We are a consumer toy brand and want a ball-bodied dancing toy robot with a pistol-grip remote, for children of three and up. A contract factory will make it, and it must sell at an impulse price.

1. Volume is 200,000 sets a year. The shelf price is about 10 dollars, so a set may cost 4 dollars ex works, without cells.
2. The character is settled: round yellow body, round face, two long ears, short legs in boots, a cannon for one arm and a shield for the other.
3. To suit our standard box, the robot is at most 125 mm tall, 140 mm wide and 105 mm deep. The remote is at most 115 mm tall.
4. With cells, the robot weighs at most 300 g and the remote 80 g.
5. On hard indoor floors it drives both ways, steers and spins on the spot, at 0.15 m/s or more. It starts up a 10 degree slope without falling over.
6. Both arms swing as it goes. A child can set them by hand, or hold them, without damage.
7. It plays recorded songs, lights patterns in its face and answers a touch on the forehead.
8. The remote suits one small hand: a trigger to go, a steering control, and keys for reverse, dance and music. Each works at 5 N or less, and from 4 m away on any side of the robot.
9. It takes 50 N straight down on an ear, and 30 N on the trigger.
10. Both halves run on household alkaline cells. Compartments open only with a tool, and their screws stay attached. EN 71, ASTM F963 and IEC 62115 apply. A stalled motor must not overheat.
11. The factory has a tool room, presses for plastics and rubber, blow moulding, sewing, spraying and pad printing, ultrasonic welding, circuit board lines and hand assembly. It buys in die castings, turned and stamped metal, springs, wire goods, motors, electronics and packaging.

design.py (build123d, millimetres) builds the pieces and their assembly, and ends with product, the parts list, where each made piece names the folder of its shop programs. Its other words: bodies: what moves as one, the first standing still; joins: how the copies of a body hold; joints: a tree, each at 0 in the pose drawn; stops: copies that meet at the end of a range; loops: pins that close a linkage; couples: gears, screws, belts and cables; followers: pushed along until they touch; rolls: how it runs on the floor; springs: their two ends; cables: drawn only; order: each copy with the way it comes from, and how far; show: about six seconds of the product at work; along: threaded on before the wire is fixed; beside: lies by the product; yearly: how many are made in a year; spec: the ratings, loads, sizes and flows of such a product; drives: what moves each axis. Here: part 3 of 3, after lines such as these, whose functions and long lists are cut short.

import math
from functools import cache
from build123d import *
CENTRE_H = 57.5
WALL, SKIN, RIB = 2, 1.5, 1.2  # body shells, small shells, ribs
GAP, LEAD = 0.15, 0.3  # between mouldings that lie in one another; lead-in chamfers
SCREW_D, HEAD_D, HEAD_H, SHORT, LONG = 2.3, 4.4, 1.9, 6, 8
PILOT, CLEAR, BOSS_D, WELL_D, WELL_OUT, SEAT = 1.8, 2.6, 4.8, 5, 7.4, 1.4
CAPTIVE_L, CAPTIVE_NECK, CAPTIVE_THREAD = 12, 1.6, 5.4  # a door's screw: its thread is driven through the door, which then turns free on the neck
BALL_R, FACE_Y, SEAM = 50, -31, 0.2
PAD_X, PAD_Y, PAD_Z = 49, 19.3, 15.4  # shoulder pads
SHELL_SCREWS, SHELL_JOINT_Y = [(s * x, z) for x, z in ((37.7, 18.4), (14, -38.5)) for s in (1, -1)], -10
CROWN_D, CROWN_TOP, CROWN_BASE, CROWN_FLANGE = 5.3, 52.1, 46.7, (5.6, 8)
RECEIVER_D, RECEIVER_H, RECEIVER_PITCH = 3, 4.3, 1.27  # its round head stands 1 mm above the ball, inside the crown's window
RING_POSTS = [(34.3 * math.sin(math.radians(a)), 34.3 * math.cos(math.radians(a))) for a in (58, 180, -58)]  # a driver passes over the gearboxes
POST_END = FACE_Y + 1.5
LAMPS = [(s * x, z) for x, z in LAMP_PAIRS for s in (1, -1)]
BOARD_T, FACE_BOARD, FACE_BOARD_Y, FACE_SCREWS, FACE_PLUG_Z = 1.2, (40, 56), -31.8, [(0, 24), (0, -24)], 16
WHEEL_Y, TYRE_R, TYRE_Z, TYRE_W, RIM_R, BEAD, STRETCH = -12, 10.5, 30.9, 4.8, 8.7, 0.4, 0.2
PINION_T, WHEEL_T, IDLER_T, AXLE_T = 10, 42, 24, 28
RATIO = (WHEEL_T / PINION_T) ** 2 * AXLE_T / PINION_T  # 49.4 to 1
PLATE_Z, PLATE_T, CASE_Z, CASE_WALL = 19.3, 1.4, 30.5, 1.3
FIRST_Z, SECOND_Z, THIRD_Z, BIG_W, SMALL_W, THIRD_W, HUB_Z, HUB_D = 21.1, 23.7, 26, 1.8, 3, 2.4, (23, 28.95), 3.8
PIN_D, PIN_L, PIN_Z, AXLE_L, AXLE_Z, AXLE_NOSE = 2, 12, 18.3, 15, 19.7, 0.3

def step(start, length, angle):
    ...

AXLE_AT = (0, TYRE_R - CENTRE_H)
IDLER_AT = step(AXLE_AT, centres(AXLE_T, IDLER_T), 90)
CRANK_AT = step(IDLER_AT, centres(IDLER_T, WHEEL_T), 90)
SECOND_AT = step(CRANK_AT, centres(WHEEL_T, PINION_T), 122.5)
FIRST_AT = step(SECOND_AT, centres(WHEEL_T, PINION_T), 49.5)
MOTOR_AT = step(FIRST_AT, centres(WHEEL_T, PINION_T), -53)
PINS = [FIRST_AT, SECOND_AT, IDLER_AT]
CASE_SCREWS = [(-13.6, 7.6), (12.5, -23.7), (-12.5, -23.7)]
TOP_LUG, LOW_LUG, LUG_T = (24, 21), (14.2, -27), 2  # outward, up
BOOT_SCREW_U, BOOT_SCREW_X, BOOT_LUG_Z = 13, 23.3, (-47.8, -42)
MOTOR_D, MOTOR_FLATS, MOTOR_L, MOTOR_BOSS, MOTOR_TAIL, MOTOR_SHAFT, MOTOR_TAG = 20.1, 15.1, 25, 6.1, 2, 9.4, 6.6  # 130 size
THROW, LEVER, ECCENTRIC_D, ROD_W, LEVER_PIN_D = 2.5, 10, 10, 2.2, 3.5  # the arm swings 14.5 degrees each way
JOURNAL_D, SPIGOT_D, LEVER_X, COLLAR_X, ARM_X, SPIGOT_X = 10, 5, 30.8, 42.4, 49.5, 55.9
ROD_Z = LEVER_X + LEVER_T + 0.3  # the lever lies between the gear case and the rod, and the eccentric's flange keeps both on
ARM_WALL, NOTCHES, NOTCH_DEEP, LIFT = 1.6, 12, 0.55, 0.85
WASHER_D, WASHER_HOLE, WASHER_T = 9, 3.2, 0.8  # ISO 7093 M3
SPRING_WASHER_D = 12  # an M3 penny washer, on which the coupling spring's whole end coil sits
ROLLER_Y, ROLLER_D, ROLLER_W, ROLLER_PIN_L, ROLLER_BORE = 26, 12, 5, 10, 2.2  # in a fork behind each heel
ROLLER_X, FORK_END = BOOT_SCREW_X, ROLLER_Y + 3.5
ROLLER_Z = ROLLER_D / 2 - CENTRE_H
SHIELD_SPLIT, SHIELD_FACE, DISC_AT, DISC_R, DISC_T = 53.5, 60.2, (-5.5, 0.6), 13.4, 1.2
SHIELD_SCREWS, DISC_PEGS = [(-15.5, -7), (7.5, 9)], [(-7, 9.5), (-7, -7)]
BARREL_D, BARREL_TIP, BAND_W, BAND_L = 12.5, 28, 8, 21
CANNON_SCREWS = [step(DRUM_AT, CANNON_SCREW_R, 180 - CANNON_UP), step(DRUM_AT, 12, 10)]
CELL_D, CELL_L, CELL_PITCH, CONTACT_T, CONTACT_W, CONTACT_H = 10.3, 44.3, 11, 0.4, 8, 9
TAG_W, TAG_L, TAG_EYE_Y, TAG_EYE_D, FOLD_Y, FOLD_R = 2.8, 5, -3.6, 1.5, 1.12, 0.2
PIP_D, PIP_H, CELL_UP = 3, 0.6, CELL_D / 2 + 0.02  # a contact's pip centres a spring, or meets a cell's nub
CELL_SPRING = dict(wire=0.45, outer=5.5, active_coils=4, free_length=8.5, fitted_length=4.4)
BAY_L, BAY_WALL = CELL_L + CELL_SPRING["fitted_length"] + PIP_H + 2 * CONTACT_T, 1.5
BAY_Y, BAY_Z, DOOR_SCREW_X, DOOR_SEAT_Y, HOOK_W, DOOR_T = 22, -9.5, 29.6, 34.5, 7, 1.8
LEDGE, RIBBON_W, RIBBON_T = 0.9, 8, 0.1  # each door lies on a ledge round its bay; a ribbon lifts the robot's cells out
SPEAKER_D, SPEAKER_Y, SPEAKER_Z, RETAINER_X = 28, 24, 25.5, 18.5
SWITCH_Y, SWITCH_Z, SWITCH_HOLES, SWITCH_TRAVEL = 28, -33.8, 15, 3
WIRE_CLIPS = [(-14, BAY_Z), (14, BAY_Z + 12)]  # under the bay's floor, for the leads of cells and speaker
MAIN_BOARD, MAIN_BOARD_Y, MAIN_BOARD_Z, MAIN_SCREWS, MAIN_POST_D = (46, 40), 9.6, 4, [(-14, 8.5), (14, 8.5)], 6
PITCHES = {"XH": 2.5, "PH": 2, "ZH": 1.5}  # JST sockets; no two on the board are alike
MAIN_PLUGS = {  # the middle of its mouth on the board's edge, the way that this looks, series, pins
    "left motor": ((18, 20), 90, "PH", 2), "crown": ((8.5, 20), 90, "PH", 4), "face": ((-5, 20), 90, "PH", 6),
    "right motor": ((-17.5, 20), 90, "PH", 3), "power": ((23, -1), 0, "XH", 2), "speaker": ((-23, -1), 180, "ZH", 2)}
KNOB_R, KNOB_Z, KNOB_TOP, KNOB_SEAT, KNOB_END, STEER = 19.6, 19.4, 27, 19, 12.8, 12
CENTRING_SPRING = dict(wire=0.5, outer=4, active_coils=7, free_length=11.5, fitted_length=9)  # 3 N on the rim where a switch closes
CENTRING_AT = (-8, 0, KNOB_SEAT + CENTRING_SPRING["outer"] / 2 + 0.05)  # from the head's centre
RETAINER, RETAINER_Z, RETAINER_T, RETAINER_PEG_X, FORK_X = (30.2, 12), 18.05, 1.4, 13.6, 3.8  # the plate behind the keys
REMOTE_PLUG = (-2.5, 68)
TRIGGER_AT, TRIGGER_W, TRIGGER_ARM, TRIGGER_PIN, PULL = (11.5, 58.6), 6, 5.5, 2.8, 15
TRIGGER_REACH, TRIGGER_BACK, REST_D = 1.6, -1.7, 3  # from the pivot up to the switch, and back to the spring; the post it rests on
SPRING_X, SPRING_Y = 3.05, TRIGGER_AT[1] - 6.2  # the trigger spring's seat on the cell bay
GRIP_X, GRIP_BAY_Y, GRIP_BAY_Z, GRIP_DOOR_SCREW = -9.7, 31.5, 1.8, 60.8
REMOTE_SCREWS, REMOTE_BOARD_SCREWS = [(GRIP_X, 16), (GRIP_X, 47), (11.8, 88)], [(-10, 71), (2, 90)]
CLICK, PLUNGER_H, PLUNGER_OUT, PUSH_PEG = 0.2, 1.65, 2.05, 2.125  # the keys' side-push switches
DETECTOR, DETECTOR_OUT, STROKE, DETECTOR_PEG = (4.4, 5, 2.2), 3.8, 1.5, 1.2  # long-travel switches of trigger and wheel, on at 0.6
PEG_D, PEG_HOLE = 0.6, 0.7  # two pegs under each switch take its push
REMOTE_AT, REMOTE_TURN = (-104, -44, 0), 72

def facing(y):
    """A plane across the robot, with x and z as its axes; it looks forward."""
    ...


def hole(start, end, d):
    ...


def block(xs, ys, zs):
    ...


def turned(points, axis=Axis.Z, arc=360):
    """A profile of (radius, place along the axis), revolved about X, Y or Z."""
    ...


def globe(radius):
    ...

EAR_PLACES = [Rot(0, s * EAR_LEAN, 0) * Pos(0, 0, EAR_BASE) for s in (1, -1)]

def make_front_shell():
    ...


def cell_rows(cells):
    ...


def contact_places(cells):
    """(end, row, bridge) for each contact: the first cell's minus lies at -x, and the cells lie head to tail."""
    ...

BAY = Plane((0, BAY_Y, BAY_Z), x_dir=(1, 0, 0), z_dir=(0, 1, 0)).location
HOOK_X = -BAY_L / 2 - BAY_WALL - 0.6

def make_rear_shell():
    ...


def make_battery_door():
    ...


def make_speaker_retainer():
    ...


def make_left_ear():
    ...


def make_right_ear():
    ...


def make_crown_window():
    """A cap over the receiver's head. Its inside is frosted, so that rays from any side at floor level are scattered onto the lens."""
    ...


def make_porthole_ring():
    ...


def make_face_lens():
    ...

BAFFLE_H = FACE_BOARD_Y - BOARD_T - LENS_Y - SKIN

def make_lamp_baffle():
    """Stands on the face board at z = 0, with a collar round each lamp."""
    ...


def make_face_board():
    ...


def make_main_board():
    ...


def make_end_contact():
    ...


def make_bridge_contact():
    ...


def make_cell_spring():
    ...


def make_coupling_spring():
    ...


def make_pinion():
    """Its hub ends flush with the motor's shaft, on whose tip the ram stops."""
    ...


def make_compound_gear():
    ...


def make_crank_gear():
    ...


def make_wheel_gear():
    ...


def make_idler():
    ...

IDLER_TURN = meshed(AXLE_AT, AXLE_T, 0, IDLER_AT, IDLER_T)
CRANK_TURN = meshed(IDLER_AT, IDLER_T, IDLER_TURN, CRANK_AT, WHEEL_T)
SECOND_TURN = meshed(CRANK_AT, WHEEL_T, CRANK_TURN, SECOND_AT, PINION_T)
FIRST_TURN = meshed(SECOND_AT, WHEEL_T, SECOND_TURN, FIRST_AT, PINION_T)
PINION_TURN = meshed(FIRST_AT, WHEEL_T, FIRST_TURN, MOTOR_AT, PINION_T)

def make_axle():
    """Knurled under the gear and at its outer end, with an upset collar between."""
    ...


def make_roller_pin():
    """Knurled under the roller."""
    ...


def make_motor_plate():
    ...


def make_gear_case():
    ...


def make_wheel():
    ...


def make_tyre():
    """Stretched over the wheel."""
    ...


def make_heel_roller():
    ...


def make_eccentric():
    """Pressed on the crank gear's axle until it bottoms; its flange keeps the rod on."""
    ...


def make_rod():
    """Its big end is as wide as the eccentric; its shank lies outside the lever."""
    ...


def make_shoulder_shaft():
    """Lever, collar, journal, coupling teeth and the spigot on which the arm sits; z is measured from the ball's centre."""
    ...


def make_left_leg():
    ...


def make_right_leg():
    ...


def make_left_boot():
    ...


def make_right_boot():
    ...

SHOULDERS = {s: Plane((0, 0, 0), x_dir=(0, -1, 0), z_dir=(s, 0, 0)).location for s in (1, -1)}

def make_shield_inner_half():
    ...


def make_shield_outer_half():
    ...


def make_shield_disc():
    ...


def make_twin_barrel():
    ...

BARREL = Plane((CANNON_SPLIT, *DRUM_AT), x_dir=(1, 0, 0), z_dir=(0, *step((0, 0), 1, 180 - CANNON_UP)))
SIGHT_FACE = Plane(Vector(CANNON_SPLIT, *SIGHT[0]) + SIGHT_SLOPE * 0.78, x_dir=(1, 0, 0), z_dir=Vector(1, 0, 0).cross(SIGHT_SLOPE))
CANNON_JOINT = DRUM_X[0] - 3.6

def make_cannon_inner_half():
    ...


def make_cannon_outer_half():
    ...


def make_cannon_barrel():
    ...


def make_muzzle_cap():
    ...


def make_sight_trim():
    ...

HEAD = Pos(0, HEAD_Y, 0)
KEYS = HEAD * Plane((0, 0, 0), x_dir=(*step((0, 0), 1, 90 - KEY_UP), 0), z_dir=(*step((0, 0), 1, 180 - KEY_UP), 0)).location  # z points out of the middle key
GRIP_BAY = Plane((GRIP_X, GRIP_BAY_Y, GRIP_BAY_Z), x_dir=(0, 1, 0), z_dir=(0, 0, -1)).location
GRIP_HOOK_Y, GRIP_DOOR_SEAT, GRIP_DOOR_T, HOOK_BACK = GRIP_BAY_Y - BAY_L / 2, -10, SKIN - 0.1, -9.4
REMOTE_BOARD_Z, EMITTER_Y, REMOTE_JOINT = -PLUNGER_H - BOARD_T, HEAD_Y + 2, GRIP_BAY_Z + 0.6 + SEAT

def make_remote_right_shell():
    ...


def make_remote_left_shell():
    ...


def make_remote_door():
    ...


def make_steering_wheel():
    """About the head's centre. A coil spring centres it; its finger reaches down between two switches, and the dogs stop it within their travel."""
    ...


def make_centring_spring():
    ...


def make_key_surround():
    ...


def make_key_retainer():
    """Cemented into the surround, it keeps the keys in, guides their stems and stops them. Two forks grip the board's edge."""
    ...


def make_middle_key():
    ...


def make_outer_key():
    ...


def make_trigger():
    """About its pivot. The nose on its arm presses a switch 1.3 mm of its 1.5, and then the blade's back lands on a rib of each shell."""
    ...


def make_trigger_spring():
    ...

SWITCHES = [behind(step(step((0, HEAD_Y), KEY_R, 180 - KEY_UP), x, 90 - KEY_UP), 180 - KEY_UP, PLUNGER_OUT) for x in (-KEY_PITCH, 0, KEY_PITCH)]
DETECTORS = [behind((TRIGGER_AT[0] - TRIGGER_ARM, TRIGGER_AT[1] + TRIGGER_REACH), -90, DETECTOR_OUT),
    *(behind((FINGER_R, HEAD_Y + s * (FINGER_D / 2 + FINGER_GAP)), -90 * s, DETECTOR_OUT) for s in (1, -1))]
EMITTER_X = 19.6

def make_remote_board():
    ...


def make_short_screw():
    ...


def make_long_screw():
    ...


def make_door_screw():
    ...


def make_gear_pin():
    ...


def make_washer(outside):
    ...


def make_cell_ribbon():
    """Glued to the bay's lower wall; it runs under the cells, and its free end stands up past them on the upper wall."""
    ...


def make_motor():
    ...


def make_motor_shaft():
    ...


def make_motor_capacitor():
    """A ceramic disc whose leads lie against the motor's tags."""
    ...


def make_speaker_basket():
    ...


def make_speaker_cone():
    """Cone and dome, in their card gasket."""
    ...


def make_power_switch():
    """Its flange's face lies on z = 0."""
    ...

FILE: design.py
def make_power_slider():
    with BuildPart() as slider:
        add(block((-1.45, 1.45), (-1.45, 1.45), (-1.95, 7)))
        chamfer(slider.edges().group_by(Axis.Z)[-1], 0.3)
    return slider.part


def make_push_switch():
    with BuildPart() as switch:
        add(block((-1.35, 1.2), (-2.25, 2.25), (0, 2 * PLUNGER_H)))
        add([hole((0, s * PUSH_PEG, -0.8), (0, s * PUSH_PEG, 0.5), PEG_D) for s in (1, -1)])
        add(block((0.2 - CLICK, 1.3), (-1.03, 1.03), (PLUNGER_H - 0.63, PLUNGER_H + 0.63)), mode=Mode.SUBTRACT)
    return switch.part


def make_push_plunger():
    with BuildPart() as plunger:
        add(block((0.2, PLUNGER_OUT), (-1, 1), (PLUNGER_H - 0.6, PLUNGER_H + 0.6)))
    return plunger.part


def detector_rod(grow=0, more=0):
    high = DETECTOR[2] / 2
    return block((0.2 - more, DETECTOR_OUT), (-1 - grow, 1 + grow), (high - 0.5 - grow, high + 0.5 + grow))


def make_detector_switch():
    deep, wide, high = DETECTOR
    with BuildPart() as switch:
        Box(deep, wide, high, align=(Align.CENTER, Align.CENTER, Align.MIN))
        add([hole((0, s * DETECTOR_PEG, -0.8), (0, s * DETECTOR_PEG, 0), PEG_D) for s in (1, -1)])
        add(detector_rod(0.03, STROKE), mode=Mode.SUBTRACT)
    return switch.part


def make_detector_plunger():
    with BuildPart() as plunger:
        add(detector_rod())
        chamfer(plunger.faces().sort_by(Axis.X)[-1].edges().sort_by(Axis.Z)[-1], LEAD)
    return plunger.part


def make_lamp():
    with BuildPart() as lamp:
        add([block((-1.6, 1.6), (-0.8, 0.8), (0, 0.6)), turned([(0, 0.5), (0.78, 0.5), (0.78, BAFFLE_H - 0.1, 0.7), (0, BAFFLE_H - 0.1)])])
    return lamp.part


def make_emitter():
    """A 3 mm infrared lamp along z, its leads bent down into the board."""
    with BuildPart() as lamp:
        add(turned([(0, 0), (1.9, 0), (1.9, 1), (1.5, 1), (1.5, 5.2, 1.4), (0, 5.2)]))
        for x in (1.27, -1.27):
            add([block((x - 0.25, x + 0.25), (-0.25, 0.25), (-2.85, 0.1)),
                block((x - 0.25, x + 0.25), (REMOTE_BOARD_Z - 0.6, 0.25), (-2.85, -2.35))])
    return lamp.part


def make_receiver():
    """In a 3 mm lamp's package; the top of its flange is z = 0."""
    r = RECEIVER_D / 2
    with BuildPart() as receiver:
        add(turned([(0, -1), (r + 0.4, -1), (r + 0.4, 0), (r, 0), (r, RECEIVER_H, r - 0.05), (0, RECEIVER_H)]))
        add([block((-0.2, 0.2), (k * RECEIVER_PITCH - 0.2, k * RECEIVER_PITCH + 0.2), (-6, -1)) for k in (-1, 0, 1)])
    return receiver.part


def make_touch_foil():
    with BuildPart() as foil:
        add(globe(BALL_R - WALL - 0.02))
        add(globe(BALL_R - WALL - 0.12), mode=Mode.SUBTRACT)
        add(block((-8, 8), (-28.4, -23.5), (30, 50)), mode=Mode.INTERSECT)
    return foil.part


def make_cell():
    r = CELL_D / 2
    with BuildPart() as cell:
        add(turned([(0, 0), (r - 0.4, 0), (r, 0.5), (r, CELL_L - 1.7), (r - 0.4, CELL_L - 1.2), (1.85, CELL_L - 1.2),
            (1.85, CELL_L), (0, CELL_L)]))
    return cell.part


# ---------------------------------------------------------------- Assembly

ROBOT = Pos(0, 0, CENTRE_H)
REMOTE = Pos(REMOTE_AT) * Rot(0, 0, REMOTE_TURN) * Rot(90, 0, 0)
SIDES = (1, -1)  # left, right
GEARBOX = {s: ROBOT * Plane((0, WHEEL_Y, 0), x_dir=(0, s, 0), z_dir=(s, 0, 0)).location for s in SIDES}
BAYS = ((ROBOT * BAY, 3), (REMOTE * GRIP_BAY, 2))
LAMP_PLANE = ROBOT * facing(FACE_BOARD_Y - BOARD_T).location
SPEAKER = ROBOT * Plane((0, SPEAKER_Y, SPEAKER_Z), x_dir=(-1, 0, 0), z_dir=(0, 1, 0)).location
POWER = ROBOT * Plane((0, SWITCH_Y, SWITCH_Z), x_dir=(1, 0, 0), z_dir=(0, 1, 0)).location
MAIN = ROBOT * Plane((0, MAIN_BOARD_Y, MAIN_BOARD_Z), x_dir=(-1, 0, 0), z_dir=(0, 1, 0)).location
X, Y, Z = Vector(1, 0, 0), Vector(0, 1, 0), Vector(0, 0, 1)


def aimed(at, way):
    """A place whose z axis points that way: for a screw, the way its head looks."""
    return Plane(at, z_dir=way).location


def geared(side, at, z, turn=0):
    return GEARBOX[side] * Pos(*at, z) * Rot(0, 0, turn)


def rod_ends(side):
    """In the gearbox's frame: the eccentric's centre at mid swing, and the lever's pin."""
    crank, shoulder = (CRANK_AT[0] + side * THROW, CRANK_AT[1]), -side * WHEEL_Y
    return crank, (shoulder - side * LEVER, 0)


def rod_place(side):
    (u0, v0), (u1, v1) = rod_ends(side)
    return geared(side, (u0, v0), ROD_Z, math.degrees(math.atan2(v1 - v0, u1 - u0)))


def contacts(bridges):
    return [bay * Plane((end * BAY_L / 2, y, 0), x_dir=(0, -end, 0), z_dir=(-end, 0, 0)).location for bay, cells in BAYS
        for end, y, bridge in contact_places(cells) if bridge == bridges]


def cell_axes():
    """Each cell's axis, from the contact behind its spring."""
    return [bay * aimed((-way * (BAY_L / 2 - CONTACT_T), y, CELL_UP), way * X) for bay, cells in BAYS
        for k, y in enumerate(cell_rows(cells)) for way in [(-1) ** k]]


SWITCH_PLACES, DETECTOR_PLACES = ([REMOTE * Pos(*at, -PLUNGER_H) * Rot(0, 0, way) for at, way in places] for places in (SWITCHES, DETECTORS))
CENTRING = REMOTE * HEAD * aimed(Vector(CENTRING_AT) - Y * CENTRING_SPRING["fitted_length"] / 2, Y)

if __name__ == "__main__":
    short, long, washer, pin, axle = make_short_screw(), make_long_screw(), make_washer(SPRING_WASHER_D), make_gear_pin(), make_axle()
    compound, outer_key, lamp, cell, cell_spring = make_compound_gear(), make_outer_key(), make_lamp(), make_cell(), make_cell_spring()
    plate, case, motor, motor_shaft, capacitor = make_motor_plate(), make_gear_case(), make_motor(), make_motor_shaft(), make_motor_capacitor()
    pinion, crank_gear, idler, wheel_gear, wheel, tyre = make_pinion(), make_crank_gear(), make_idler(), make_wheel_gear(), make_wheel(), make_tyre()
    eccentric, rod, shaft, spring, roller, roller_pin = make_eccentric(), make_rod(), make_shoulder_shaft(), make_coupling_spring(), make_heel_roller(), make_roller_pin()
    door_screw, detector, detector_plunger = make_door_screw(), make_detector_switch(), make_detector_plunger()
    end_contact, bridge_contact, push_switch, plunger = make_end_contact(), make_bridge_contact(), make_push_switch(), make_push_plunger()
    assembly = Compound(children=[
        ROBOT * make_front_shell(),  # Front shell-1
        ROBOT * make_rear_shell(),  # Rear shell-1
        ROBOT * EAR_PLACES[0] * make_left_ear(),  # Left ear-1
        ROBOT * EAR_PLACES[1] * make_right_ear(),  # Right ear-1
        ROBOT * Pos(0, 0, CROWN_BASE) * make_crown_window(),  # Crown window-1
        ROBOT * Pos(0, 0, CROWN_BASE) * make_receiver(),  # Infrared receiver-1
        ROBOT * make_touch_foil(),  # Touch foil-1
        ROBOT * make_porthole_ring(),  # Porthole ring-1
        LAMP_PLANE * Pos(0, 0, BAFFLE_H) * make_face_lens(),  # Face lens-1
        LAMP_PLANE * make_lamp_baffle(),  # Lamp baffle-1
        LAMP_PLANE * Pos(0, 0, -BOARD_T) * make_face_board(),  # Face board-1
        *[LAMP_PLANE * Pos(at) * lamp for at in LAMPS],  # Face LED
        *[LAMP_PLANE * Pos(at) * short for at in FACE_SCREWS],  # Face board screw
        *[ROBOT * aimed((x, POST_END + SEAT, z), Y) * short for x, z in RING_POSTS],  # Ring screw
        *[ROBOT * aimed((x, SHELL_JOINT_Y + SEAT, z), Y) * long for x, z in SHELL_SCREWS],  # Shell screw
        ROBOT * make_battery_door(),  # Battery door-1
        ROBOT * aimed((DOOR_SCREW_X, DOOR_SEAT_Y + SEAT, BAY_Z), Y) * door_screw,  # Door screw-1
        ROBOT * BAY * make_cell_ribbon(),  # Cell ribbon-1
        *[place * end_contact for place in contacts(False)],  # End contact
        *[place * bridge_contact for place in contacts(True)],  # Bridge contact
        *[place * cell_spring for place in cell_axes()],  # Cell spring
        *[place * Pos(0, 0, CELL_SPRING["fitted_length"]) * cell for place in cell_axes()],  # Cell
        SPEAKER * make_speaker_basket(),  # Speaker basket-1
        SPEAKER * make_speaker_cone(),  # Speaker cone-1
        SPEAKER * Pos(0, 0, -1.1) * make_speaker_retainer(),  # Speaker retainer-1
        *[SPEAKER * aimed((s * RETAINER_X, 0, -1.1 - SKIN), -Z) * long for s in SIDES],  # Speaker screw
        POWER * make_power_switch(),  # Power switch-1
        POWER * Pos(-SWITCH_TRAVEL / 2, 0, 0) * make_power_slider(),  # Power slider-1
        *[POWER * aimed((s * SWITCH_HOLES / 2, 0, -0.5), -Z) * short for s in SIDES],  # Switch screw
        MAIN * make_main_board(),  # Main board-1
        *[MAIN * Pos(*at, BOARD_T) * long for at in MAIN_SCREWS],  # Main board screw
        *[GEARBOX[s] * plate for s in SIDES],  # Motor plate
        *[GEARBOX[s] * case for s in SIDES],  # Gear case
        *[GEARBOX[s] * aimed((*at, PLATE_Z), -Z) * long for s in SIDES for at in CASE_SCREWS],  # Case screw
        *[ROBOT * aimed((s * x, WHEEL_Y + LUG_T / 2 - 0.04, z), Y) * long for s in SIDES for x, z in (TOP_LUG, LOW_LUG)],  # Gearbox screw
        *[geared(s, MOTOR_AT, PLATE_Z, 90) * motor for s in SIDES],  # Motor
        *[geared(s, MOTOR_AT, PLATE_Z) * motor_shaft for s in SIDES],  # Motor shaft
        *[geared(s, MOTOR_AT, PLATE_Z - MOTOR_L - MOTOR_TAIL - 1.4) * capacitor for s in SIDES],  # Motor capacitor
        *[geared(s, MOTOR_AT, FIRST_Z, PINION_TURN) * pinion for s in SIDES],  # Pinion
        *[geared(s, at, PIN_Z) * pin for s in SIDES for at in PINS],  # Gear pin
        *[geared(s, *place) * compound for s in SIDES for place in ((FIRST_AT, FIRST_Z, FIRST_TURN), (SECOND_AT, SECOND_Z, SECOND_TURN))],  # Compound gear
        *[geared(s, CRANK_AT, THIRD_Z, CRANK_TURN) * crank_gear for s in SIDES],  # Crank gear

        *[geared(s, IDLER_AT, THIRD_Z, IDLER_TURN) * idler for s in SIDES],  # Idler
        *[geared(s, AXLE_AT, THIRD_Z) * wheel_gear for s in SIDES],  # Wheel gear
        *[geared(s, at, AXLE_Z) * axle for s in SIDES for at in (AXLE_AT, CRANK_AT)],  # Axle
        *[geared(s, AXLE_AT, TYRE_Z) * wheel for s in SIDES],  # Wheel
        *[geared(s, AXLE_AT, TYRE_Z) * tyre for s in SIDES],  # Tyre
        *[geared(s, CRANK_AT, TYRE_Z, 90 - 90 * s) * eccentric for s in SIDES],  # Eccentric
        *[rod_place(s) * rod for s in SIDES],  # Rod
        *[ROBOT * SHOULDERS[s] * shaft for s in SIDES],  # Shoulder shaft
        *[ROBOT * SHOULDERS[s] * Pos(0, 0, ARM_X + ARM_WALL) * spring for s in SIDES],  # Coupling spring
        *[ROBOT * SHOULDERS[s] * Pos(0, 0, SPIGOT_X) * washer for s in SIDES],  # Coupling washer
        *[ROBOT * SHOULDERS[s] * Pos(0, 0, SPIGOT_X + WASHER_T) * short for s in SIDES],  # Coupling screw
        ROBOT * make_left_leg(),  # Left leg-1
        ROBOT * make_right_leg(),  # Right leg-1
        ROBOT * make_left_boot(),  # Left boot-1
        ROBOT * make_right_boot(),  # Right boot-1
        *[ROBOT * aimed((s * BOOT_SCREW_X, WHEEL_Y + u, BOOT_LUG_Z[0] - SEAT), -Z) * short for s in SIDES for u in (-BOOT_SCREW_U, BOOT_SCREW_U)],  # Boot screw
        *[ROBOT * aimed((s * ROLLER_X, ROLLER_Y, ROLLER_Z), X) * roller for s in SIDES],  # Heel roller
        *[ROBOT * aimed((s * ROLLER_X - ROLLER_PIN_L / 2, ROLLER_Y, ROLLER_Z), X) * roller_pin for s in SIDES],  # Roller pin
        ROBOT * make_shield_inner_half(),  # Shield inner half-1
        ROBOT * make_shield_outer_half(),  # Shield outer half-1
        ROBOT * make_shield_disc(),  # Shield disc-1
        ROBOT * make_twin_barrel(),  # Twin barrel-1
        *[ROBOT * aimed((SHIELD_SPLIT - SEAT, y, z), -X) * short for y, z in SHIELD_SCREWS],  # Shield screw
        ROBOT * make_cannon_inner_half(),  # Cannon inner half-1
        ROBOT * make_cannon_outer_half(),  # Cannon outer half-1
        ROBOT * BARREL.location * make_cannon_barrel(),  # Cannon barrel-1
        ROBOT * BARREL.location * Pos(0, 0, BARREL_TIP) * make_muzzle_cap(),  # Muzzle cap-1
        ROBOT * SIGHT_FACE.offset(-0.53).location * make_sight_trim(),  # Sight trim-1
        *[ROBOT * aimed((CANNON_JOINT + SEAT, y, z), X) * long for y, z in CANNON_SCREWS],  # Cannon screw
        REMOTE * make_remote_left_shell(),  # Remote left shell-1
        REMOTE * make_remote_right_shell(),  # Remote right shell-1
        *[REMOTE * aimed((x, y, REMOTE_JOINT - SEAT), -Z) * short for x, y in REMOTE_SCREWS],  # Remote screw
        REMOTE * make_remote_door(),  # Remote door-1
        REMOTE * aimed((GRIP_X, GRIP_DOOR_SCREW, GRIP_DOOR_SEAT - SEAT), -Z) * door_screw,  # Door screw-2
        REMOTE * Pos(0, 0, REMOTE_BOARD_Z) * make_remote_board(),  # Remote board-1
        *[REMOTE * Pos(x, y, -PLUNGER_H) * short for x, y in REMOTE_BOARD_SCREWS],  # Remote board screw
        *[place * push_switch for place in SWITCH_PLACES],  # Push switch
        *[place * plunger for place in SWITCH_PLACES],  # Switch plunger
        *[place * detector for place in DETECTOR_PLACES],  # Detector switch
        *[place * detector_plunger for place in DETECTOR_PLACES],  # Detector plunger
        REMOTE * Plane((EMITTER_X, EMITTER_Y, 0), x_dir=Y, z_dir=X).location * make_emitter(),  # Infrared emitter-1
        REMOTE * KEYS * make_key_surround(),  # Key surround-1
        REMOTE * KEYS * Pos(0, 0, RETAINER_Z) * make_key_retainer(),  # Key retainer-1
        REMOTE * KEYS * make_middle_key(),  # Middle key-1
        *[REMOTE * KEYS * Rot(0, 0, turn) * outer_key for turn in (180, 0)],  # Outer key
        REMOTE * Pos(TRIGGER_AT) * make_trigger(),  # Trigger-1
        REMOTE * aimed((SPRING_X, SPRING_Y, 0), X) * make_trigger_spring(),  # Trigger spring-1
        REMOTE * HEAD * make_steering_wheel(),  # Steering wheel-1
        CENTRING * make_centring_spring(),  # Centring spring-1
        REMOTE * HEAD * Pos(0, 0, KNOB_END - WASHER_T) * make_washer(WASHER_D),  # Steering washer-1
        REMOTE * HEAD * aimed((0, 0, KNOB_END - WASHER_T), -Z) * short,  # Steering screw-1
    ])


# ---------------------------------------------------------------- Product

YELLOW, SILVER, WHITE, ORANGE, BLACK, IVORY = "#fcc414 plastic", "#c4c7ca paint", "#f6f6f6 plastic", "#f0642c plastic", "#1a1a1c plastic", "#eeeadc plastic"
POM = "acetal (POM)"
MADE = {
    ("ABS", YELLOW): ["Front shell", "Rear shell", "Battery door", "Speaker retainer", "Left leg", "Right leg", "Shield inner half",
        "Shield outer half", "Cannon inner half", "Cannon outer half"],
    ("ABS", SILVER): ["Left ear", "Right ear", "Porthole ring", "Left boot", "Right boot", "Twin barrel", "Cannon barrel", "Muzzle cap",
        "Sight trim", "Key surround", "Steering wheel"],
    ("ABS", BLACK): ["Lamp baffle", "Shield disc"],
    (POM, IVORY): ["Motor plate", "Gear case"],
    ("ABS", WHITE): ["Remote left shell", "Remote right shell", "Remote door", "Key retainer"],
    ("ABS", ORANGE): ["Middle key", "Outer key", "Trigger"],
    ("PC", "#202024 clear"): ["Face lens"],
    ("PC", BLACK): ["Crown window"],  # dyed black to the eye, clear to infrared
    (POM, WHITE): ["Compound gear", "Crank gear", "Wheel gear", "Wheel", "Heel roller", "Eccentric", "Shoulder shaft"],
    ("PA6", IVORY): ["Pinion", "Idler", "Rod"],
    ("TPE", "black rubber"): ["Tyre"],
    ("cold-heading steel C10C", "nickel"): ["Axle", "Roller pin"],
    ("steel DC01", "nickel"): ["End contact", "Bridge contact"],
    ("spring steel", "nickel"): ["Cell spring"],
    ("spring steel", "steel"): ["Coupling spring", "Trigger spring", "Centring spring"],
    ("FR4", "green"): ["Main board", "Remote board"],
    ("FR4", "black"): ["Face board"],
}
pieces = {name: {"folder": name.lower().replace(" ", "_"), "material": material, "finish": finish}
    for (material, finish), names in MADE.items() for name in names}
pieces["End contact"]["set"] = pieces["Bridge contact"]["set"] = True  # their tags are folded after fitting
MOTOR = "small brushed DC motor 130, 6 V, 12500 rpm, knurled shaft"
LOUDSPEAKER = "small loudspeaker 28 x 5, 8 ohm, 0.5 W"
SLIDE_SWITCH = "panel slide switch SPDT, 6 V 2 A, 3 mm travel"
PUSH_SWITCH = "side-push tactile switch 4.5 x 3.4, surface mount with two locating pegs, 3.2 N"
DETECTOR_SWITCH = "side-push detector switch 5 x 4.4 x 2.2, surface mount with two locating pegs, 0.35 N, on at 0.6 of 1.5 mm travel"
BOUGHT = {
    **{f"{name} screw": {"bought": f"TAPPING {SCREW_D}x{SHORT}"}
        for name in ("Face board", "Ring", "Switch", "Coupling", "Boot", "Shield", "Remote", "Remote board", "Steering")},
    **{f"{name} screw": {"bought": f"TAPPING {SCREW_D}x{LONG}"} for name in ("Shell", "Main board", "Speaker", "Case", "Gearbox", "Cannon")},
    "Coupling washer": {"bought": f"penny washer M3, {SPRING_WASHER_D} x {WASHER_T}, zinc steel", "material": "mild steel",
        "finish": "zinc steel", "grams": 0.66},
    "Steering washer": {"bought": "large or penny washer ISO7093 M3, 9 x 0.8, zinc steel", "material": "mild steel",
        "finish": "zinc steel", "grams": 0.35},
    "Gear pin": {"bought": f"ISO2338 {PIN_D}x{PIN_L}"},
    "Door screw": {"bought": f"captive pan-head tapping screw {SCREW_D} x {CAPTIVE_L}, blunt, with a {CAPTIVE_NECK} mm neck", "material": "zinc steel",
        "finish": "zinc steel", "grams": 0.45,
        "threads": [{"male": True, "d": SCREW_D, "pitch": -0.8, "from": [0, 0, CAPTIVE_THREAD - CAPTIVE_L], "to": [0, 0, -CAPTIVE_L]}]},
    "Cell ribbon": {"bought": f"polyester ribbon {RIBBON_W} mm, cut to length", "material": "fabric", "finish": "red fabric", "grams": 0.06,
        "flexible": True},
    "Cell": {"bought": "CELL AAA", "grams": 11.5},
    "Motor": {"bought": MOTOR, "material": "steel", "finish": "zinc steel", "grams": 16},
    "Motor shaft": {"bought": MOTOR, "material": "steel", "finish": "steel", "grams": 0.9},
    "Motor capacitor": {"bought": "ceramic disc capacitor 100 nF 50 V", "material": "ceramic", "finish": "#c8782c paint", "grams": 0.1},
    "Speaker basket": {"bought": LOUDSPEAKER, "material": "zinc steel", "finish": "zinc steel", "grams": 5.2},
    "Speaker cone": {"bought": LOUDSPEAKER, "material": "paper or polyester film", "finish": "black", "grams": 0.24, "flexible": True},
    "Power switch": {"bought": SLIDE_SWITCH, "material": "zinc steel", "finish": "zinc steel", "grams": 1},
    "Power slider": {"bought": SLIDE_SWITCH, "material": "pom", "finish": "black plastic", "grams": 0.1},
    "Push switch": {"bought": PUSH_SWITCH, "material": "pa6", "finish": "zinc steel", "grams": 0.08},
    "Switch plunger": {"bought": PUSH_SWITCH, "material": "pom", "finish": "black plastic", "grams": 0.01},
    "Detector switch": {"bought": DETECTOR_SWITCH, "material": "pa6", "finish": "black plastic", "grams": 0.08},
    "Detector plunger": {"bought": DETECTOR_SWITCH, "material": "pom", "finish": "white plastic", "grams": 0.01},
    "Face LED": {"bought": "blue LED 1206 with dome lens, 20 mA", "material": "epoxy", "finish": "#20b4ff plastic", "grams": 0.02},
    "Infrared emitter": {"bought": "infrared emitter diode 3 mm, 940 nm, 50 mA", "material": "epoxy", "finish": "clear", "grams": 0.15},
    "Infrared receiver": {"bought": "infrared receiver 38 kHz, 3 mm round head, wide angle", "material": "epoxy", "finish": "black plastic",
        "grams": 0.15},
    "Touch foil": {"bought": "self-adhesive copper foil 16 x 6", "material": "copper", "finish": "copper", "grams": 0.08, "flexible": True},
}


def copies(name, *numbers):
    return [f"{name}-{n}" for n in numbers]


def point(place, at=(0, 0, 0)):
    return [round(v, 3) for v in (place * Pos(at)).position]


def heading(place, way):
    return [round(v, 4) for v in (place * Pos(way)).position - place.position]


def put(names, way=None, travel=20, **more):
    names = [names] if isinstance(names, str) else names
    return {"put": names, **({"from": list(way), "travel": travel} if way else {}), **more}


def hinge(name, on, at, axis=X, **more):
    return {"name": name, "type": "hinge", "on": on, "moves": name, "at": at, "axis": list(axis), **more}


bodies, joins, joints, stops, loops, couples, springs, drives, followers, cables, order = {"frame": []}, [], [], [], [], [], [], [], [], [], []
ARMS = {
    1: ["Shield inner half-1", "Twin barrel-1", "Shield outer half-1", "Shield disc-1", "Shield screw-1", "Shield screw-2"],
    -1: ["Cannon inner half-1", "Cannon barrel-1", "Muzzle cap-1", "Cannon outer half-1", "Sight trim-1",
        "Cannon screw-1", "Cannon screw-2"],
}
ARM_STEPS = {
    1: [put("Twin barrel-1", X), put("Shield outer half-1", X), put(copies("Shield screw", 1, 2), -X), put("Shield disc-1", X)],
    -1: [put("Cannon barrel-1", -X), put("Cannon outer half-1", -X), put(copies("Cannon screw", 1, 2), X),
        put("Muzzle cap-1", BARREL.z_dir), put("Sight trim-1", SIGHT_FACE.z_dir)],
}

# On three cells and behind its fuse a motor turns 8800 rpm unloaded, gives 0.0005 N m at 0.22 A, and stalls at 0.0019 N m and 0.58 A.
# Five meshes pass 60 per cent of it. The robot runs at 0.19 m/s, and needs 0.005 N m at each wheel to start up a slope of 10 degrees.
# Its centre of mass lies 12 mm behind the wheels, 26 mm ahead of the rollers and 51 mm up: it tips back at 27 degrees, and the tyres
# carry 68 per cent of its weight, or 44 on that slope. The controller ramps each motor from rest to full speed, or back, in 0.15 s (0.13 g).
WHEEL_RPM, WHEEL_STALL, WHEEL_RATED = 8800 / RATIO, 0.0019 * RATIO * 0.6, 0.0005 * RATIO * 0.6
STRIDE = round(2 * math.pi * TYRE_R * WHEEL_T / AXLE_T, 1)  # travel for one swing of the arms

for n, (s, side) in enumerate(zip(SIDES, ("left", "right")), 1):
    box, out, arm = GEARBOX[s], s * X, ARMS[s][0]
    first, second = copies("Compound gear", 2 * n - 1, 2 * n)
    wheel_axle, crank_axle = copies("Axle", 2 * n - 1, 2 * n)
    pins = copies("Gear pin", 3 * n - 2, 3 * n - 1, 3 * n)
    train = [  # from the wheel back to the motor: body, place, its copies, the teeth toward the wheel, the teeth toward the motor
        ("wheel", AXLE_AT, [f"Wheel gear-{n}", wheel_axle, f"Wheel-{n}", f"Tyre-{n}"], AXLE_T, AXLE_T),
        ("idler", IDLER_AT, [f"Idler-{n}"], IDLER_T, IDLER_T),
        ("crank", CRANK_AT, [f"Crank gear-{n}", crank_axle, f"Eccentric-{n}"], WHEEL_T, WHEEL_T),
        ("second gear", SECOND_AT, [second], PINION_T, WHEEL_T),
        ("first gear", FIRST_AT, [first], PINION_T, WHEEL_T),
        ("rotor", MOTOR_AT, [f"Pinion-{n}", f"Motor shaft-{n}"], PINION_T, PINION_T),
    ]
    for name, at, members, *_ in train:
        bodies[f"{side} {name}"] = members
        joints.append(hinge(f"{side} {name}", "frame", point(box, (*at, THIRD_Z))))
    for (slow, _, slow_copies, _, slow_teeth), (fast, _, fast_copies, fast_teeth, _) in zip(train, train[1:]):
        couples.append({"follows": f"{side} {fast}", "drive": f"{side} {slow}", "ratio": -slow_teeth / fast_teeth,
            "between": [fast_copies[0], slow_copies[0]]})
    drives.append({"joint": f"{side} wheel", "by": [f"Motor-{n}", f"Motor shaft-{n}"], "rated": round(WHEEL_RATED, 3),
        "peak": round(WHEEL_STALL, 3), "speed": round(6 * WHEEL_RPM)})
    bodies |= {f"{side} rod": [f"Rod-{n}"], f"{side} shoulder": [f"Shoulder shaft-{n}", f"Coupling washer-{n}", f"Coupling screw-{n}",
        f"Coupling spring-{n}"], f"{side} arm": ARMS[s], f"{side} roller": [f"Heel roller-{n}", f"Roller pin-{n}"]}
    big_end, small_end = (point(box, (*at, ROD_Z + ROD_W / 2)) for at in rod_ends(s))
    shoulder = ROBOT * SHOULDERS[s]
    joints += [
        hinge(f"{side} rod", f"{side} crank", big_end),
        hinge(f"{side} shoulder", "frame", point(shoulder, (0, 0, PAD_X - 1))),
        {"name": f"{side} arm", "type": "turn-slide", "on": f"{side} shoulder", "moves": f"{side} arm",
            "at": point(shoulder, (0, 0, ARM_X)), "axis": list(out),
         "range": {"slide": [0, LIFT], "turn": [-180, 180]}, "after": {f"{side} arm.slide": LIFT - 0.05},
             "holds_by": [f"Shoulder shaft-{n}", arm]},
        hinge(f"{side} roller", "frame", point(ROBOT, (s * ROLLER_X, ROLLER_Y, ROLLER_Z))),
    ]
    loops.append({"between": [f"{side} rod", f"{side} shoulder"], "at": small_end, "axis": list(X)})
    springs.append({"copy": f"Coupling spring-{n}", "from": [f"{side} arm", point(shoulder, (0, 0, ARM_X + ARM_WALL))],
        "to": [f"{side} shoulder", point(shoulder, (0, 0, SPIGOT_X))]})
    joins += [
        [f"Motor-{n}", f"Motor plate-{n}", "snap"], [f"Motor capacitor-{n}", f"Motor-{n}", "solder"],
            [f"Pinion-{n}", f"Motor shaft-{n}", "press"],
        *([name, f"Motor plate-{n}", "press"] for name in pins), [f"Roller pin-{n}", f"Heel roller-{n}", "press"],
        [f"Wheel gear-{n}", wheel_axle, "press"], [f"Wheel-{n}", wheel_axle, "press"], [f"Tyre-{n}", f"Wheel-{n}", "press"],
        [f"Crank gear-{n}", crank_axle, "press"], [f"Eccentric-{n}", crank_axle, "press"],
    ]
    order += [
        {"group": f"{side} wheel axle", "steps": [put(wheel_axle), put(f"Wheel gear-{n}", -out)]},
        {"group": f"{side} crank axle", "steps": [put(crank_axle), put(f"Crank gear-{n}", -out)]},
        {"group": f"{side} wheel", "steps": [put(f"Wheel-{n}"), put(f"Tyre-{n}", out)]},
        {"group": f"{side} arm", "steps": [put(f"Shoulder shaft-{n}"), put(arm, out), put(f"Coupling spring-{n}", out),
            put(f"Coupling washer-{n}", out), put(f"Coupling screw-{n}", out), *ARM_STEPS[s]]},
        {"group": f"{side} drive", "steps": [  # gears, pins and axles are greased before the case goes on
            # an anvil backs the motor shaft's tail while the pinion is pressed on; the capacitor is soldered across it afterwards
            put(f"Motor plate-{n}"), put([f"Motor-{n}", f"Motor shaft-{n}"], -out, 45), put(f"Pinion-{n}", out),
                put(f"Motor capacitor-{n}", -out), put(pins, out), put(first, out), put(second, out),
            put(f"@{side} crank axle", out), put(f"Idler-{n}", out), put(f"@{side} wheel axle", out), put(f"Gear case-{n}", out),
                put(copies("Case screw", 3 * n - 2, 3 * n - 1, 3 * n), -out, 35),
            # the arm goes on its stub, the rod over its lever; the arm is turned aside in its coupling for the eccentric's ram
            put(f"@{side} wheel", out), put(f"@{side} arm", out), put(f"Rod-{n}", path=[list(5 * out), [0, -40, 0]]),
                put(f"Eccentric-{n}", path=[list(6 * out), [0, -40, 0]])]},
        {"group": f"{side} boot", "steps": [put(f"{side.title()} boot-1"), put(f"Heel roller-{n}", -Z), put(f"Roller pin-{n}", out, 25)]},
    ]

# Power switch, and the remote's controls
right, keys = heading(REMOTE, Z), REMOTE * KEYS
bodies |= {"power": ["Power slider-1"], "trigger": ["Trigger-1", "Trigger spring-1"],
    "steering": ["Steering wheel-1", "Steering washer-1", "Steering screw-1"]}
joints += [
    {"name": "power", "type": "slide", "on": "frame", "moves": "power", "at": point(POWER), "axis": list(X), "range": [0, SWITCH_TRAVEL]},
    hinge("trigger", "frame", point(REMOTE, TRIGGER_AT), heading(REMOTE, -Z), range=[0, PULL]),
    hinge("steering", "frame", point(REMOTE * HEAD, (0, 0, KNOB_SEAT)), right, range=[-STEER, STEER]),
]
stops += [
    *({"joint": "trigger", "at": at, "between": ["Trigger-1", "Remote left shell-1"]} for at in (0, PULL)),
    *({"joint": "steering", "at": at, "between": ["Steering wheel-1", "Remote right shell-1"]} for at in (-STEER, STEER)),
]
springs += [
    {"copy": "Trigger spring-1", "from": ["frame", point(REMOTE, (SPRING_X, SPRING_Y, 0))],
        "to": ["trigger", point(REMOTE, (TRIGGER_AT[0] + TRIGGER_BACK, SPRING_Y, 0))]},
    {"copy": "Centring spring-1", "from": ["frame", point(CENTRING)], "to": ["steering", point(CENTRING, (0, 0, CENTRING_SPRING["fitted_length"]))],
        "window": True},
]
for n, (name, cap, place) in enumerate(zip(("reverse key", "dance key", "music key"), ("Outer key-1", "Middle key-1", "Outer key-2"),
    SWITCH_PLACES), 1):
    bodies[name] = [f"Switch plunger-{n}", cap]  # a key only rests on its plunger
    joints.append({"name": name, "type": "slide", "on": "frame", "moves": name, "at": point(place, (PLUNGER_OUT, 0, PLUNGER_H)),
        "axis": heading(place, -X), "range": [0, CLICK]})
    joins.append([f"Push switch-{n}", "Remote board-1", "solder"])
for n, (name, control, place) in enumerate(zip(("go switch", "left switch", "right switch"), ("Trigger-1", "Steering wheel-1", "Steering wheel-1"),
    DETECTOR_PLACES), 1):
    bodies[name] = [f"Detector plunger-{n}"]
    joints.append({"name": name, "type": "slide", "on": "frame", "moves": name, "at": point(place, (DETECTOR_OUT, 0, DETECTOR[2] / 2)),
        "axis": heading(place, -X), "range": [0, STROKE]})
    joins.append([f"Detector switch-{n}", "Remote board-1", "solder"])
    followers.append({"joint": name, "between": [f"Detector plunger-{n}", control], "toward": -1})

SPRUNG = ["End contact-1", "Bridge contact-1", "Bridge contact-2", "End contact-3", "Bridge contact-3"]  # the contact behind each cell's spring
joins += [
    *([f"Face LED-{n}", "Face board-1", "solder"] for n in range(1, len(LAMPS) + 1)), ["Infrared emitter-1", "Remote board-1", "solder"],
    *([f"Cell spring-{n}", contact, "solder"] for n, contact in enumerate(SPRUNG, 1)),
    # A contact slides into its slot, and its tag is folded under the bay's floor
    *([contact, "Rear shell-1", "stake"] for contact in copies("End contact", 1, 2) + copies("Bridge contact", 1, 2)),
    *([contact, "Remote left shell-1", "stake"] for contact in copies("End contact", 3, 4) + ["Bridge contact-3"]),
    ["Touch foil-1", "Front shell-1", "glue"], ["Infrared receiver-1", "Crown window-1", "glue"], ["Cell ribbon-1", "Rear shell-1", "glue"],
    ["Key retainer-1", "Key surround-1", "glue"], ["Key retainer-1", "Remote board-1", "press"], ["Trigger spring-1", "Trigger-1", "press"],
    ["Shield disc-1", "Shield outer half-1", "glue"], ["Muzzle cap-1", "Cannon barrel-1", "glue"],
        ["Sight trim-1", "Cannon outer half-1", "glue"],
]

left = [-v for v in right]
order += [
    *({"group": f"contact {n}", "steps": [put(contact), put(f"Cell spring-{n}", heading(place, Z))]}
        for n, (contact, place) in enumerate(zip(SPRUNG, cell_axes()), 1)),
    {"group": "face board", "steps": [put("Face board-1"), put(copies("Face LED", *range(1, len(LAMPS) + 1)), -Y)]},
    {"group": "crown", "steps": [put("Crown window-1"), put("Infrared receiver-1", -Z)]},
    {"group": "back", "steps": [
        put("Rear shell-1"), *(put(f"@contact {n}", Y, 35) for n in (1, 2, 3)), put("End contact-2", Y, 35),
        put(["Power switch-1", "Power slider-1"], -Y, 50), put(copies("Switch screw", 1, 2), -Y, 50),
        put(["Speaker basket-1", "Speaker cone-1"], -Y, 40), put("Speaker retainer-1", -Y, 40), put(copies("Speaker screw", 1, 2), -Y, 45),
        put("Cell ribbon-1", Y, 35)]},
    {"group": "keys", "steps": [put("Key surround-1"), put(["Middle key-1", *copies("Outer key", 1, 2)], heading(keys, -Z)),
        put("Key retainer-1", heading(keys, -Z))]},
    {"group": "remote board", "steps": [put("Remote board-1"),
        *(put([f"Push switch-{n}", f"Switch plunger-{n}"], right) for n in (1, 2, 3)),
        *(put([f"Detector switch-{n}", f"Detector plunger-{n}"], right) for n in (1, 2, 3)), put("Infrared emitter-1", right),
        put("@keys", heading(keys, Z))]},
    {"group": "trigger", "steps": [put("Trigger-1"), put("Trigger spring-1", heading(REMOTE, -X))]},
    {"group": "remote right", "steps": [put("Remote right shell-1"), put("Centring spring-1", right), put("Steering wheel-1", right, 35),
        put("Steering washer-1", left), put("Steering screw-1", left, 25)]},
    put("Front shell-1"), put("Touch foil-1", Y, 35),
    put("@face board", -Y), put(copies("Face board screw", 1, 2), -Y), put("Lamp baffle-1", -Y), put("Face lens-1", -Y),
        put("Porthole ring-1", -Y), put(copies("Ring screw", 1, 2, 3), Y, 40),
    put("@right drive", Y, 60), put(copies("Gearbox screw", 3, 4), Y, 40), put("@left drive", Y, 60),
        put(copies("Gearbox screw", 1, 2), Y, 40),
    put("Main board-1", Y), put(copies("Main board screw", 1, 2), Y),
    put(["Left ear-1", "Right ear-1"], Y, 35), put("@crown", Y), put("@back", Y, 45), put(copies("Shell screw", 1, 2, 3, 4), Y, 65),
    put("Left leg-1", X, 30), put("Right leg-1", -X, 30), put("@left boot", -Z, 25), put("@right boot", -Z, 25),
        put(copies("Boot screw", 1, 2, 3, 4), -Z),
    put(copies("Cell", 1, 2, 3), Y, 30),
    put("Battery door-1", turn={"at": point(ROBOT, (HOOK_X - 1.7, 41, BAY_Z)), "axis": list(Z), "angle": 8}, path=[[3, 2.2, 0], [0, 30, 0]]),
        put("Door screw-1", Y),
    put("Remote left shell-1", left, 30), *(put(f"@contact {n}", left, 30) for n in (4, 5)), put("End contact-4", left, 30),
    put("@remote board", right, 35), put(copies("Remote board screw", 1, 2), right), put("@trigger", right),
        put("@remote right", right, 30), put(copies("Remote screw", 1, 2, 3), left, 40),
    put(copies("Cell", 4, 5), left, 30),
    put("Remote door-1", turn={"at": point(REMOTE, (GRIP_X, GRIP_HOOK_Y - 2, -11.5)), "axis": heading(REMOTE, -X), "angle": 15},
        path=[heading(REMOTE, (0, 4, -1)), heading(REMOTE, (0, 0, -30))]), put("Door screw-2", left),
]


def wire(colour, place, *way):
    """A 1 mm hook-up wire through points given in that frame."""
    points = [(place * Pos(at)).position for at in way]
    runs = [(points[min(k + 1, len(points) - 1)] - points[max(k - 1, 0)]).normalized() for k in range(len(points))]
    return {"d": 1, "finish": f"{colour} plastic", "through": [["frame", [round(v, 2) for v in at], [round(v, 3) for v in run]]
        for at, run in zip(points, runs)]}


def plugged(socket, pin):
    """The last two points of a wire that is plugged into the main board."""
    mouth, way, series, pins = MAIN_PLUGS[socket]
    at = step(mouth, PITCHES[series] * (pin - (pins - 1) / 2), way + 90)
    return [(-x, MAIN_BOARD_Y + BOARD_T + 1.2 * PITCHES[series], MAIN_BOARD_Z + z) for x, z in (step(at, out, way) for out in (3, -4))]


def over_board(socket, pin):
    """From the room above the motors, over the main board's upper edge and down into a socket."""
    (x, y, z), end = plugged(socket, pin)
    return [(x, y - 10, z + 1), (x, y - 4.5, z + 4.5), (x, y, z), end]


def motor_tag(side, upper):
    return side * (PLATE_Z - MOTOR_L - 3), WHEEL_Y + side * MOTOR_AT[0], MOTOR_AT[1] + (MOTOR_TAG if upper else -MOTOR_TAG)


def clipped(clip, n, way):
    """Through one of the rear shell's clips, upward or downward."""
    x, z = WIRE_CLIPS[clip]
    return [(x + n - 0.5, BAY_Y - BAY_WALL - 1, z + way * along) for along in (-4, 0, 4)]


TAG_X, TAG_DOWN, TERMINAL_Y = BAY_L / 2 - 3.2, FOLD_Y + FOLD_R + CONTACT_T, SWITCH_Y - 8
cables += [
    wire("red", ROBOT, (TAG_X, BAY_Y - TAG_DOWN, BAY_Z - CELL_PITCH), (22.5, 18.2, -25), (18, 17.3, -31), (8, 16.8, -32.8),
        (3, TERMINAL_Y, SWITCH_Z)),
    wire("red", ROBOT, (0, TERMINAL_Y, SWITCH_Z), (-3, 16.8, -32), (-11, 18, -23), *clipped(0, 1, 1), (-15, 18.6, 4), (-23, 18, 12),
        (-31, 16, 12), (-32, 14, 6), *plugged("power", 1)),
    wire("black", ROBOT, (-TAG_X, BAY_Y - TAG_DOWN, BAY_Z + CELL_PITCH), (-22.5, 18.6, -3), (-23, 18.6, -14), (-19, 18.8, -19),
        *clipped(0, 0, 1), (-17, 18.6, 3), (-23, 18.4, 9), (-33, 17, 10), (-34, 14, 3.5), *plugged("power", 0)),
    *(wire("yellow", ROBOT, (1.5 - 3 * n, SPEAKER_Y - 3.8, SPEAKER_Z - 8.9), (5 - 2 * n, 17.5, 15 - n), (11 - n, 18.5, 12 - n),
        *clipped(1, 1 - n, -1), (18 - n, 18.4, -8 - n), (28, 17.5, -10 - n), (33 + n, 15, -4), (31 + n, 13, 2 + 1.5 * n),
        *plugged("speaker", 1 - n)) for n in (0, 1)),
    wire("blue", ROBOT, motor_tag(1, True), (-11, -2.7, 3), (-9, -3, 10), (-11, -3, 19), *over_board("left motor", 1)),
    wire("white", ROBOT, motor_tag(1, False), (-13, -2.7, -12), (-15, -2.7, -3), (-15, -3, 5), (-18.1, -3, 9), (-18.3, -3, 19),
        *over_board("left motor", 0)),
    wire("blue", ROBOT, motor_tag(-1, True), (11, -21, 3), (9, -19, 10), (10, -12, 19), *over_board("right motor", 0)),
    wire("white", ROBOT, motor_tag(-1, False), (13, -21.3, -12), (15, -21.3, -3), (14, -20, 5), (8.5, -16.5, 9), (11, -9, 19.5),
        *over_board("right motor", 2)),
    *(wire("grey", ROBOT, (x, FACE_BOARD_Y + 0.6, FACE_PLUG_Z), (x, -22, FACE_PLUG_Z), (x + 1.5, -12, 19), *over_board("face", n))
        for n, x in enumerate(range(-5, 6, PITCHES["PH"]))),
    *(wire(colour, ROBOT, (0, (n - 2) * RECEIVER_PITCH, CROWN_BASE - 5.5), (0, (n - 2) * 1.6, 37), (2 * n - 8, 5 + n, 35),
        (2 * n - 11.5, 12, 32), *plugged("crown", n)) for n, colour in enumerate(("red", "black", "white"), 1)),
    wire("green", ROBOT, (-5, -25.5, 40), (-6, -20, 36), (-10, -8, 30), *over_board("crown", 0)),
    *(wire(colour, REMOTE, (x, GRIP_BAY_Y - TAG_X, GRIP_BAY_Z + TAG_DOWN), (x, 16, 5.5), (x, 48, 5.5), ((x + end) / 2, 59, 8.5),
        (end, 65.5, 9.5), (end, REMOTE_PLUG[1], 6), (end, REMOTE_PLUG[1], -1))
      for colour, x, end in (("black", GRIP_X - CELL_PITCH / 2, REMOTE_PLUG[0] - 1), ("red", GRIP_X + CELL_PITCH / 2, REMOTE_PLUG[0] + 1))),
]

product = {
    "name": "Remote control dancing toy robot",
    "yearly": 200000,
    "pieces": pieces | BOUGHT,
    "bodies": bodies,
    "joins": joins,
    "joints": joints,
    "stops": stops,
    "loops": loops,
    "couples": couples,
    "followers": followers,
    "springs": springs,
    "drives": drives,
    "rolls": {"along": [0, -1, 0], "wheels": [["left wheel", "Tyre-1"], ["right wheel", "Tyre-2"], ["left roller", "Heel roller-1"],
        ["right roller", "Heel roller-2"]]},
    # Robot: one rail of 4.5 V from three AAA cells, through the slide switch (the stop: it cuts everything),
    #   a 1.1 A resettable fuse and a polarity guard; 0.5 A running, 1.6 A at most.
    #   Each motor: 0.58 A stalled, on its own 4 A H-bridge and 0.25 A resettable fuse, by a blue and white pair. No brakes, encoders or fans.
    #   Speaker: 0.35 A peak, on a third bridge behind the voice chip, by the yellow pair. Face: five outputs of 18 mA, by six grey wires.
    #   Infrared receiver: filtered supply and one input, by three wires. Touch foil: a sensing input, by the green wire.
    # Remote: 3 V from two AAA cells, through a 0.2 A resettable fuse; pulses of 75 mA while it sends; a red and black pair.
    # No wire crosses a joint. Those in the front shell are cut to length, and plugged in while the main board stands free. Only the leads of
    # cells and speaker cross the seam: from a clip, each has a loop to be plugged in from the side with the shells 30 mm apart, too short
    # to reach the seam or a screw post. Each lead ends in a JST plug that fits its own socket only, drawn without it
    "cables": cables,
    "order": order,
    "beside": ["Remote left shell-1"],
    "spec": {
        "volts": 4.5,  # the robot's; the remote has its own 3 V
        "grams": 325,  # an estimate: 260 g for the robot and 65 g for the remote, with their cells
        "loads": [{"joint": "trigger", "newtons": 30}, {"on": "Left ear-1", "newtons": 50, "way": [0, 0, -1]}],  # a child's finger and hand
    },
    "show": [
        {"move": {"power": SWITCH_TRAVEL}, "seconds": 0.3}, {"light": True, "seconds": 0.4}, {"move": {"trigger": PULL}, "seconds": 0.2},
        {"move": {"roll": 2 * STRIDE}, "seconds": 1.4, "steady": True}, {"move": {"trigger": 0, "dance key": CLICK}, "seconds": 0.2},
        {"move": {"roll": STRIDE, "dance key": 0}, "seconds": 0.8}, {"move": {"roll": 1.5 * STRIDE}, "seconds": 0.5},
        {"move": {"roll": 0}, "seconds": 1.2}, *({"move": {"steering": turn}, "seconds": 0.3} for turn in (STEER, -STEER, 0)),
        {"move": {f"{side} arm.slide": LIFT - 0.05 for side in ("left", "right")}, "seconds": 0.1},
        {"move": {"left arm.turn": -60, "right arm.turn": 30}, "seconds": 0.6},
            {"move": {"left arm.turn": 0, "right arm.turn": 0}, "seconds": 0.6},
        {"move": {f"{side} arm.slide": 0 for side in ("left", "right")}, "seconds": 0.1},
    ],
}
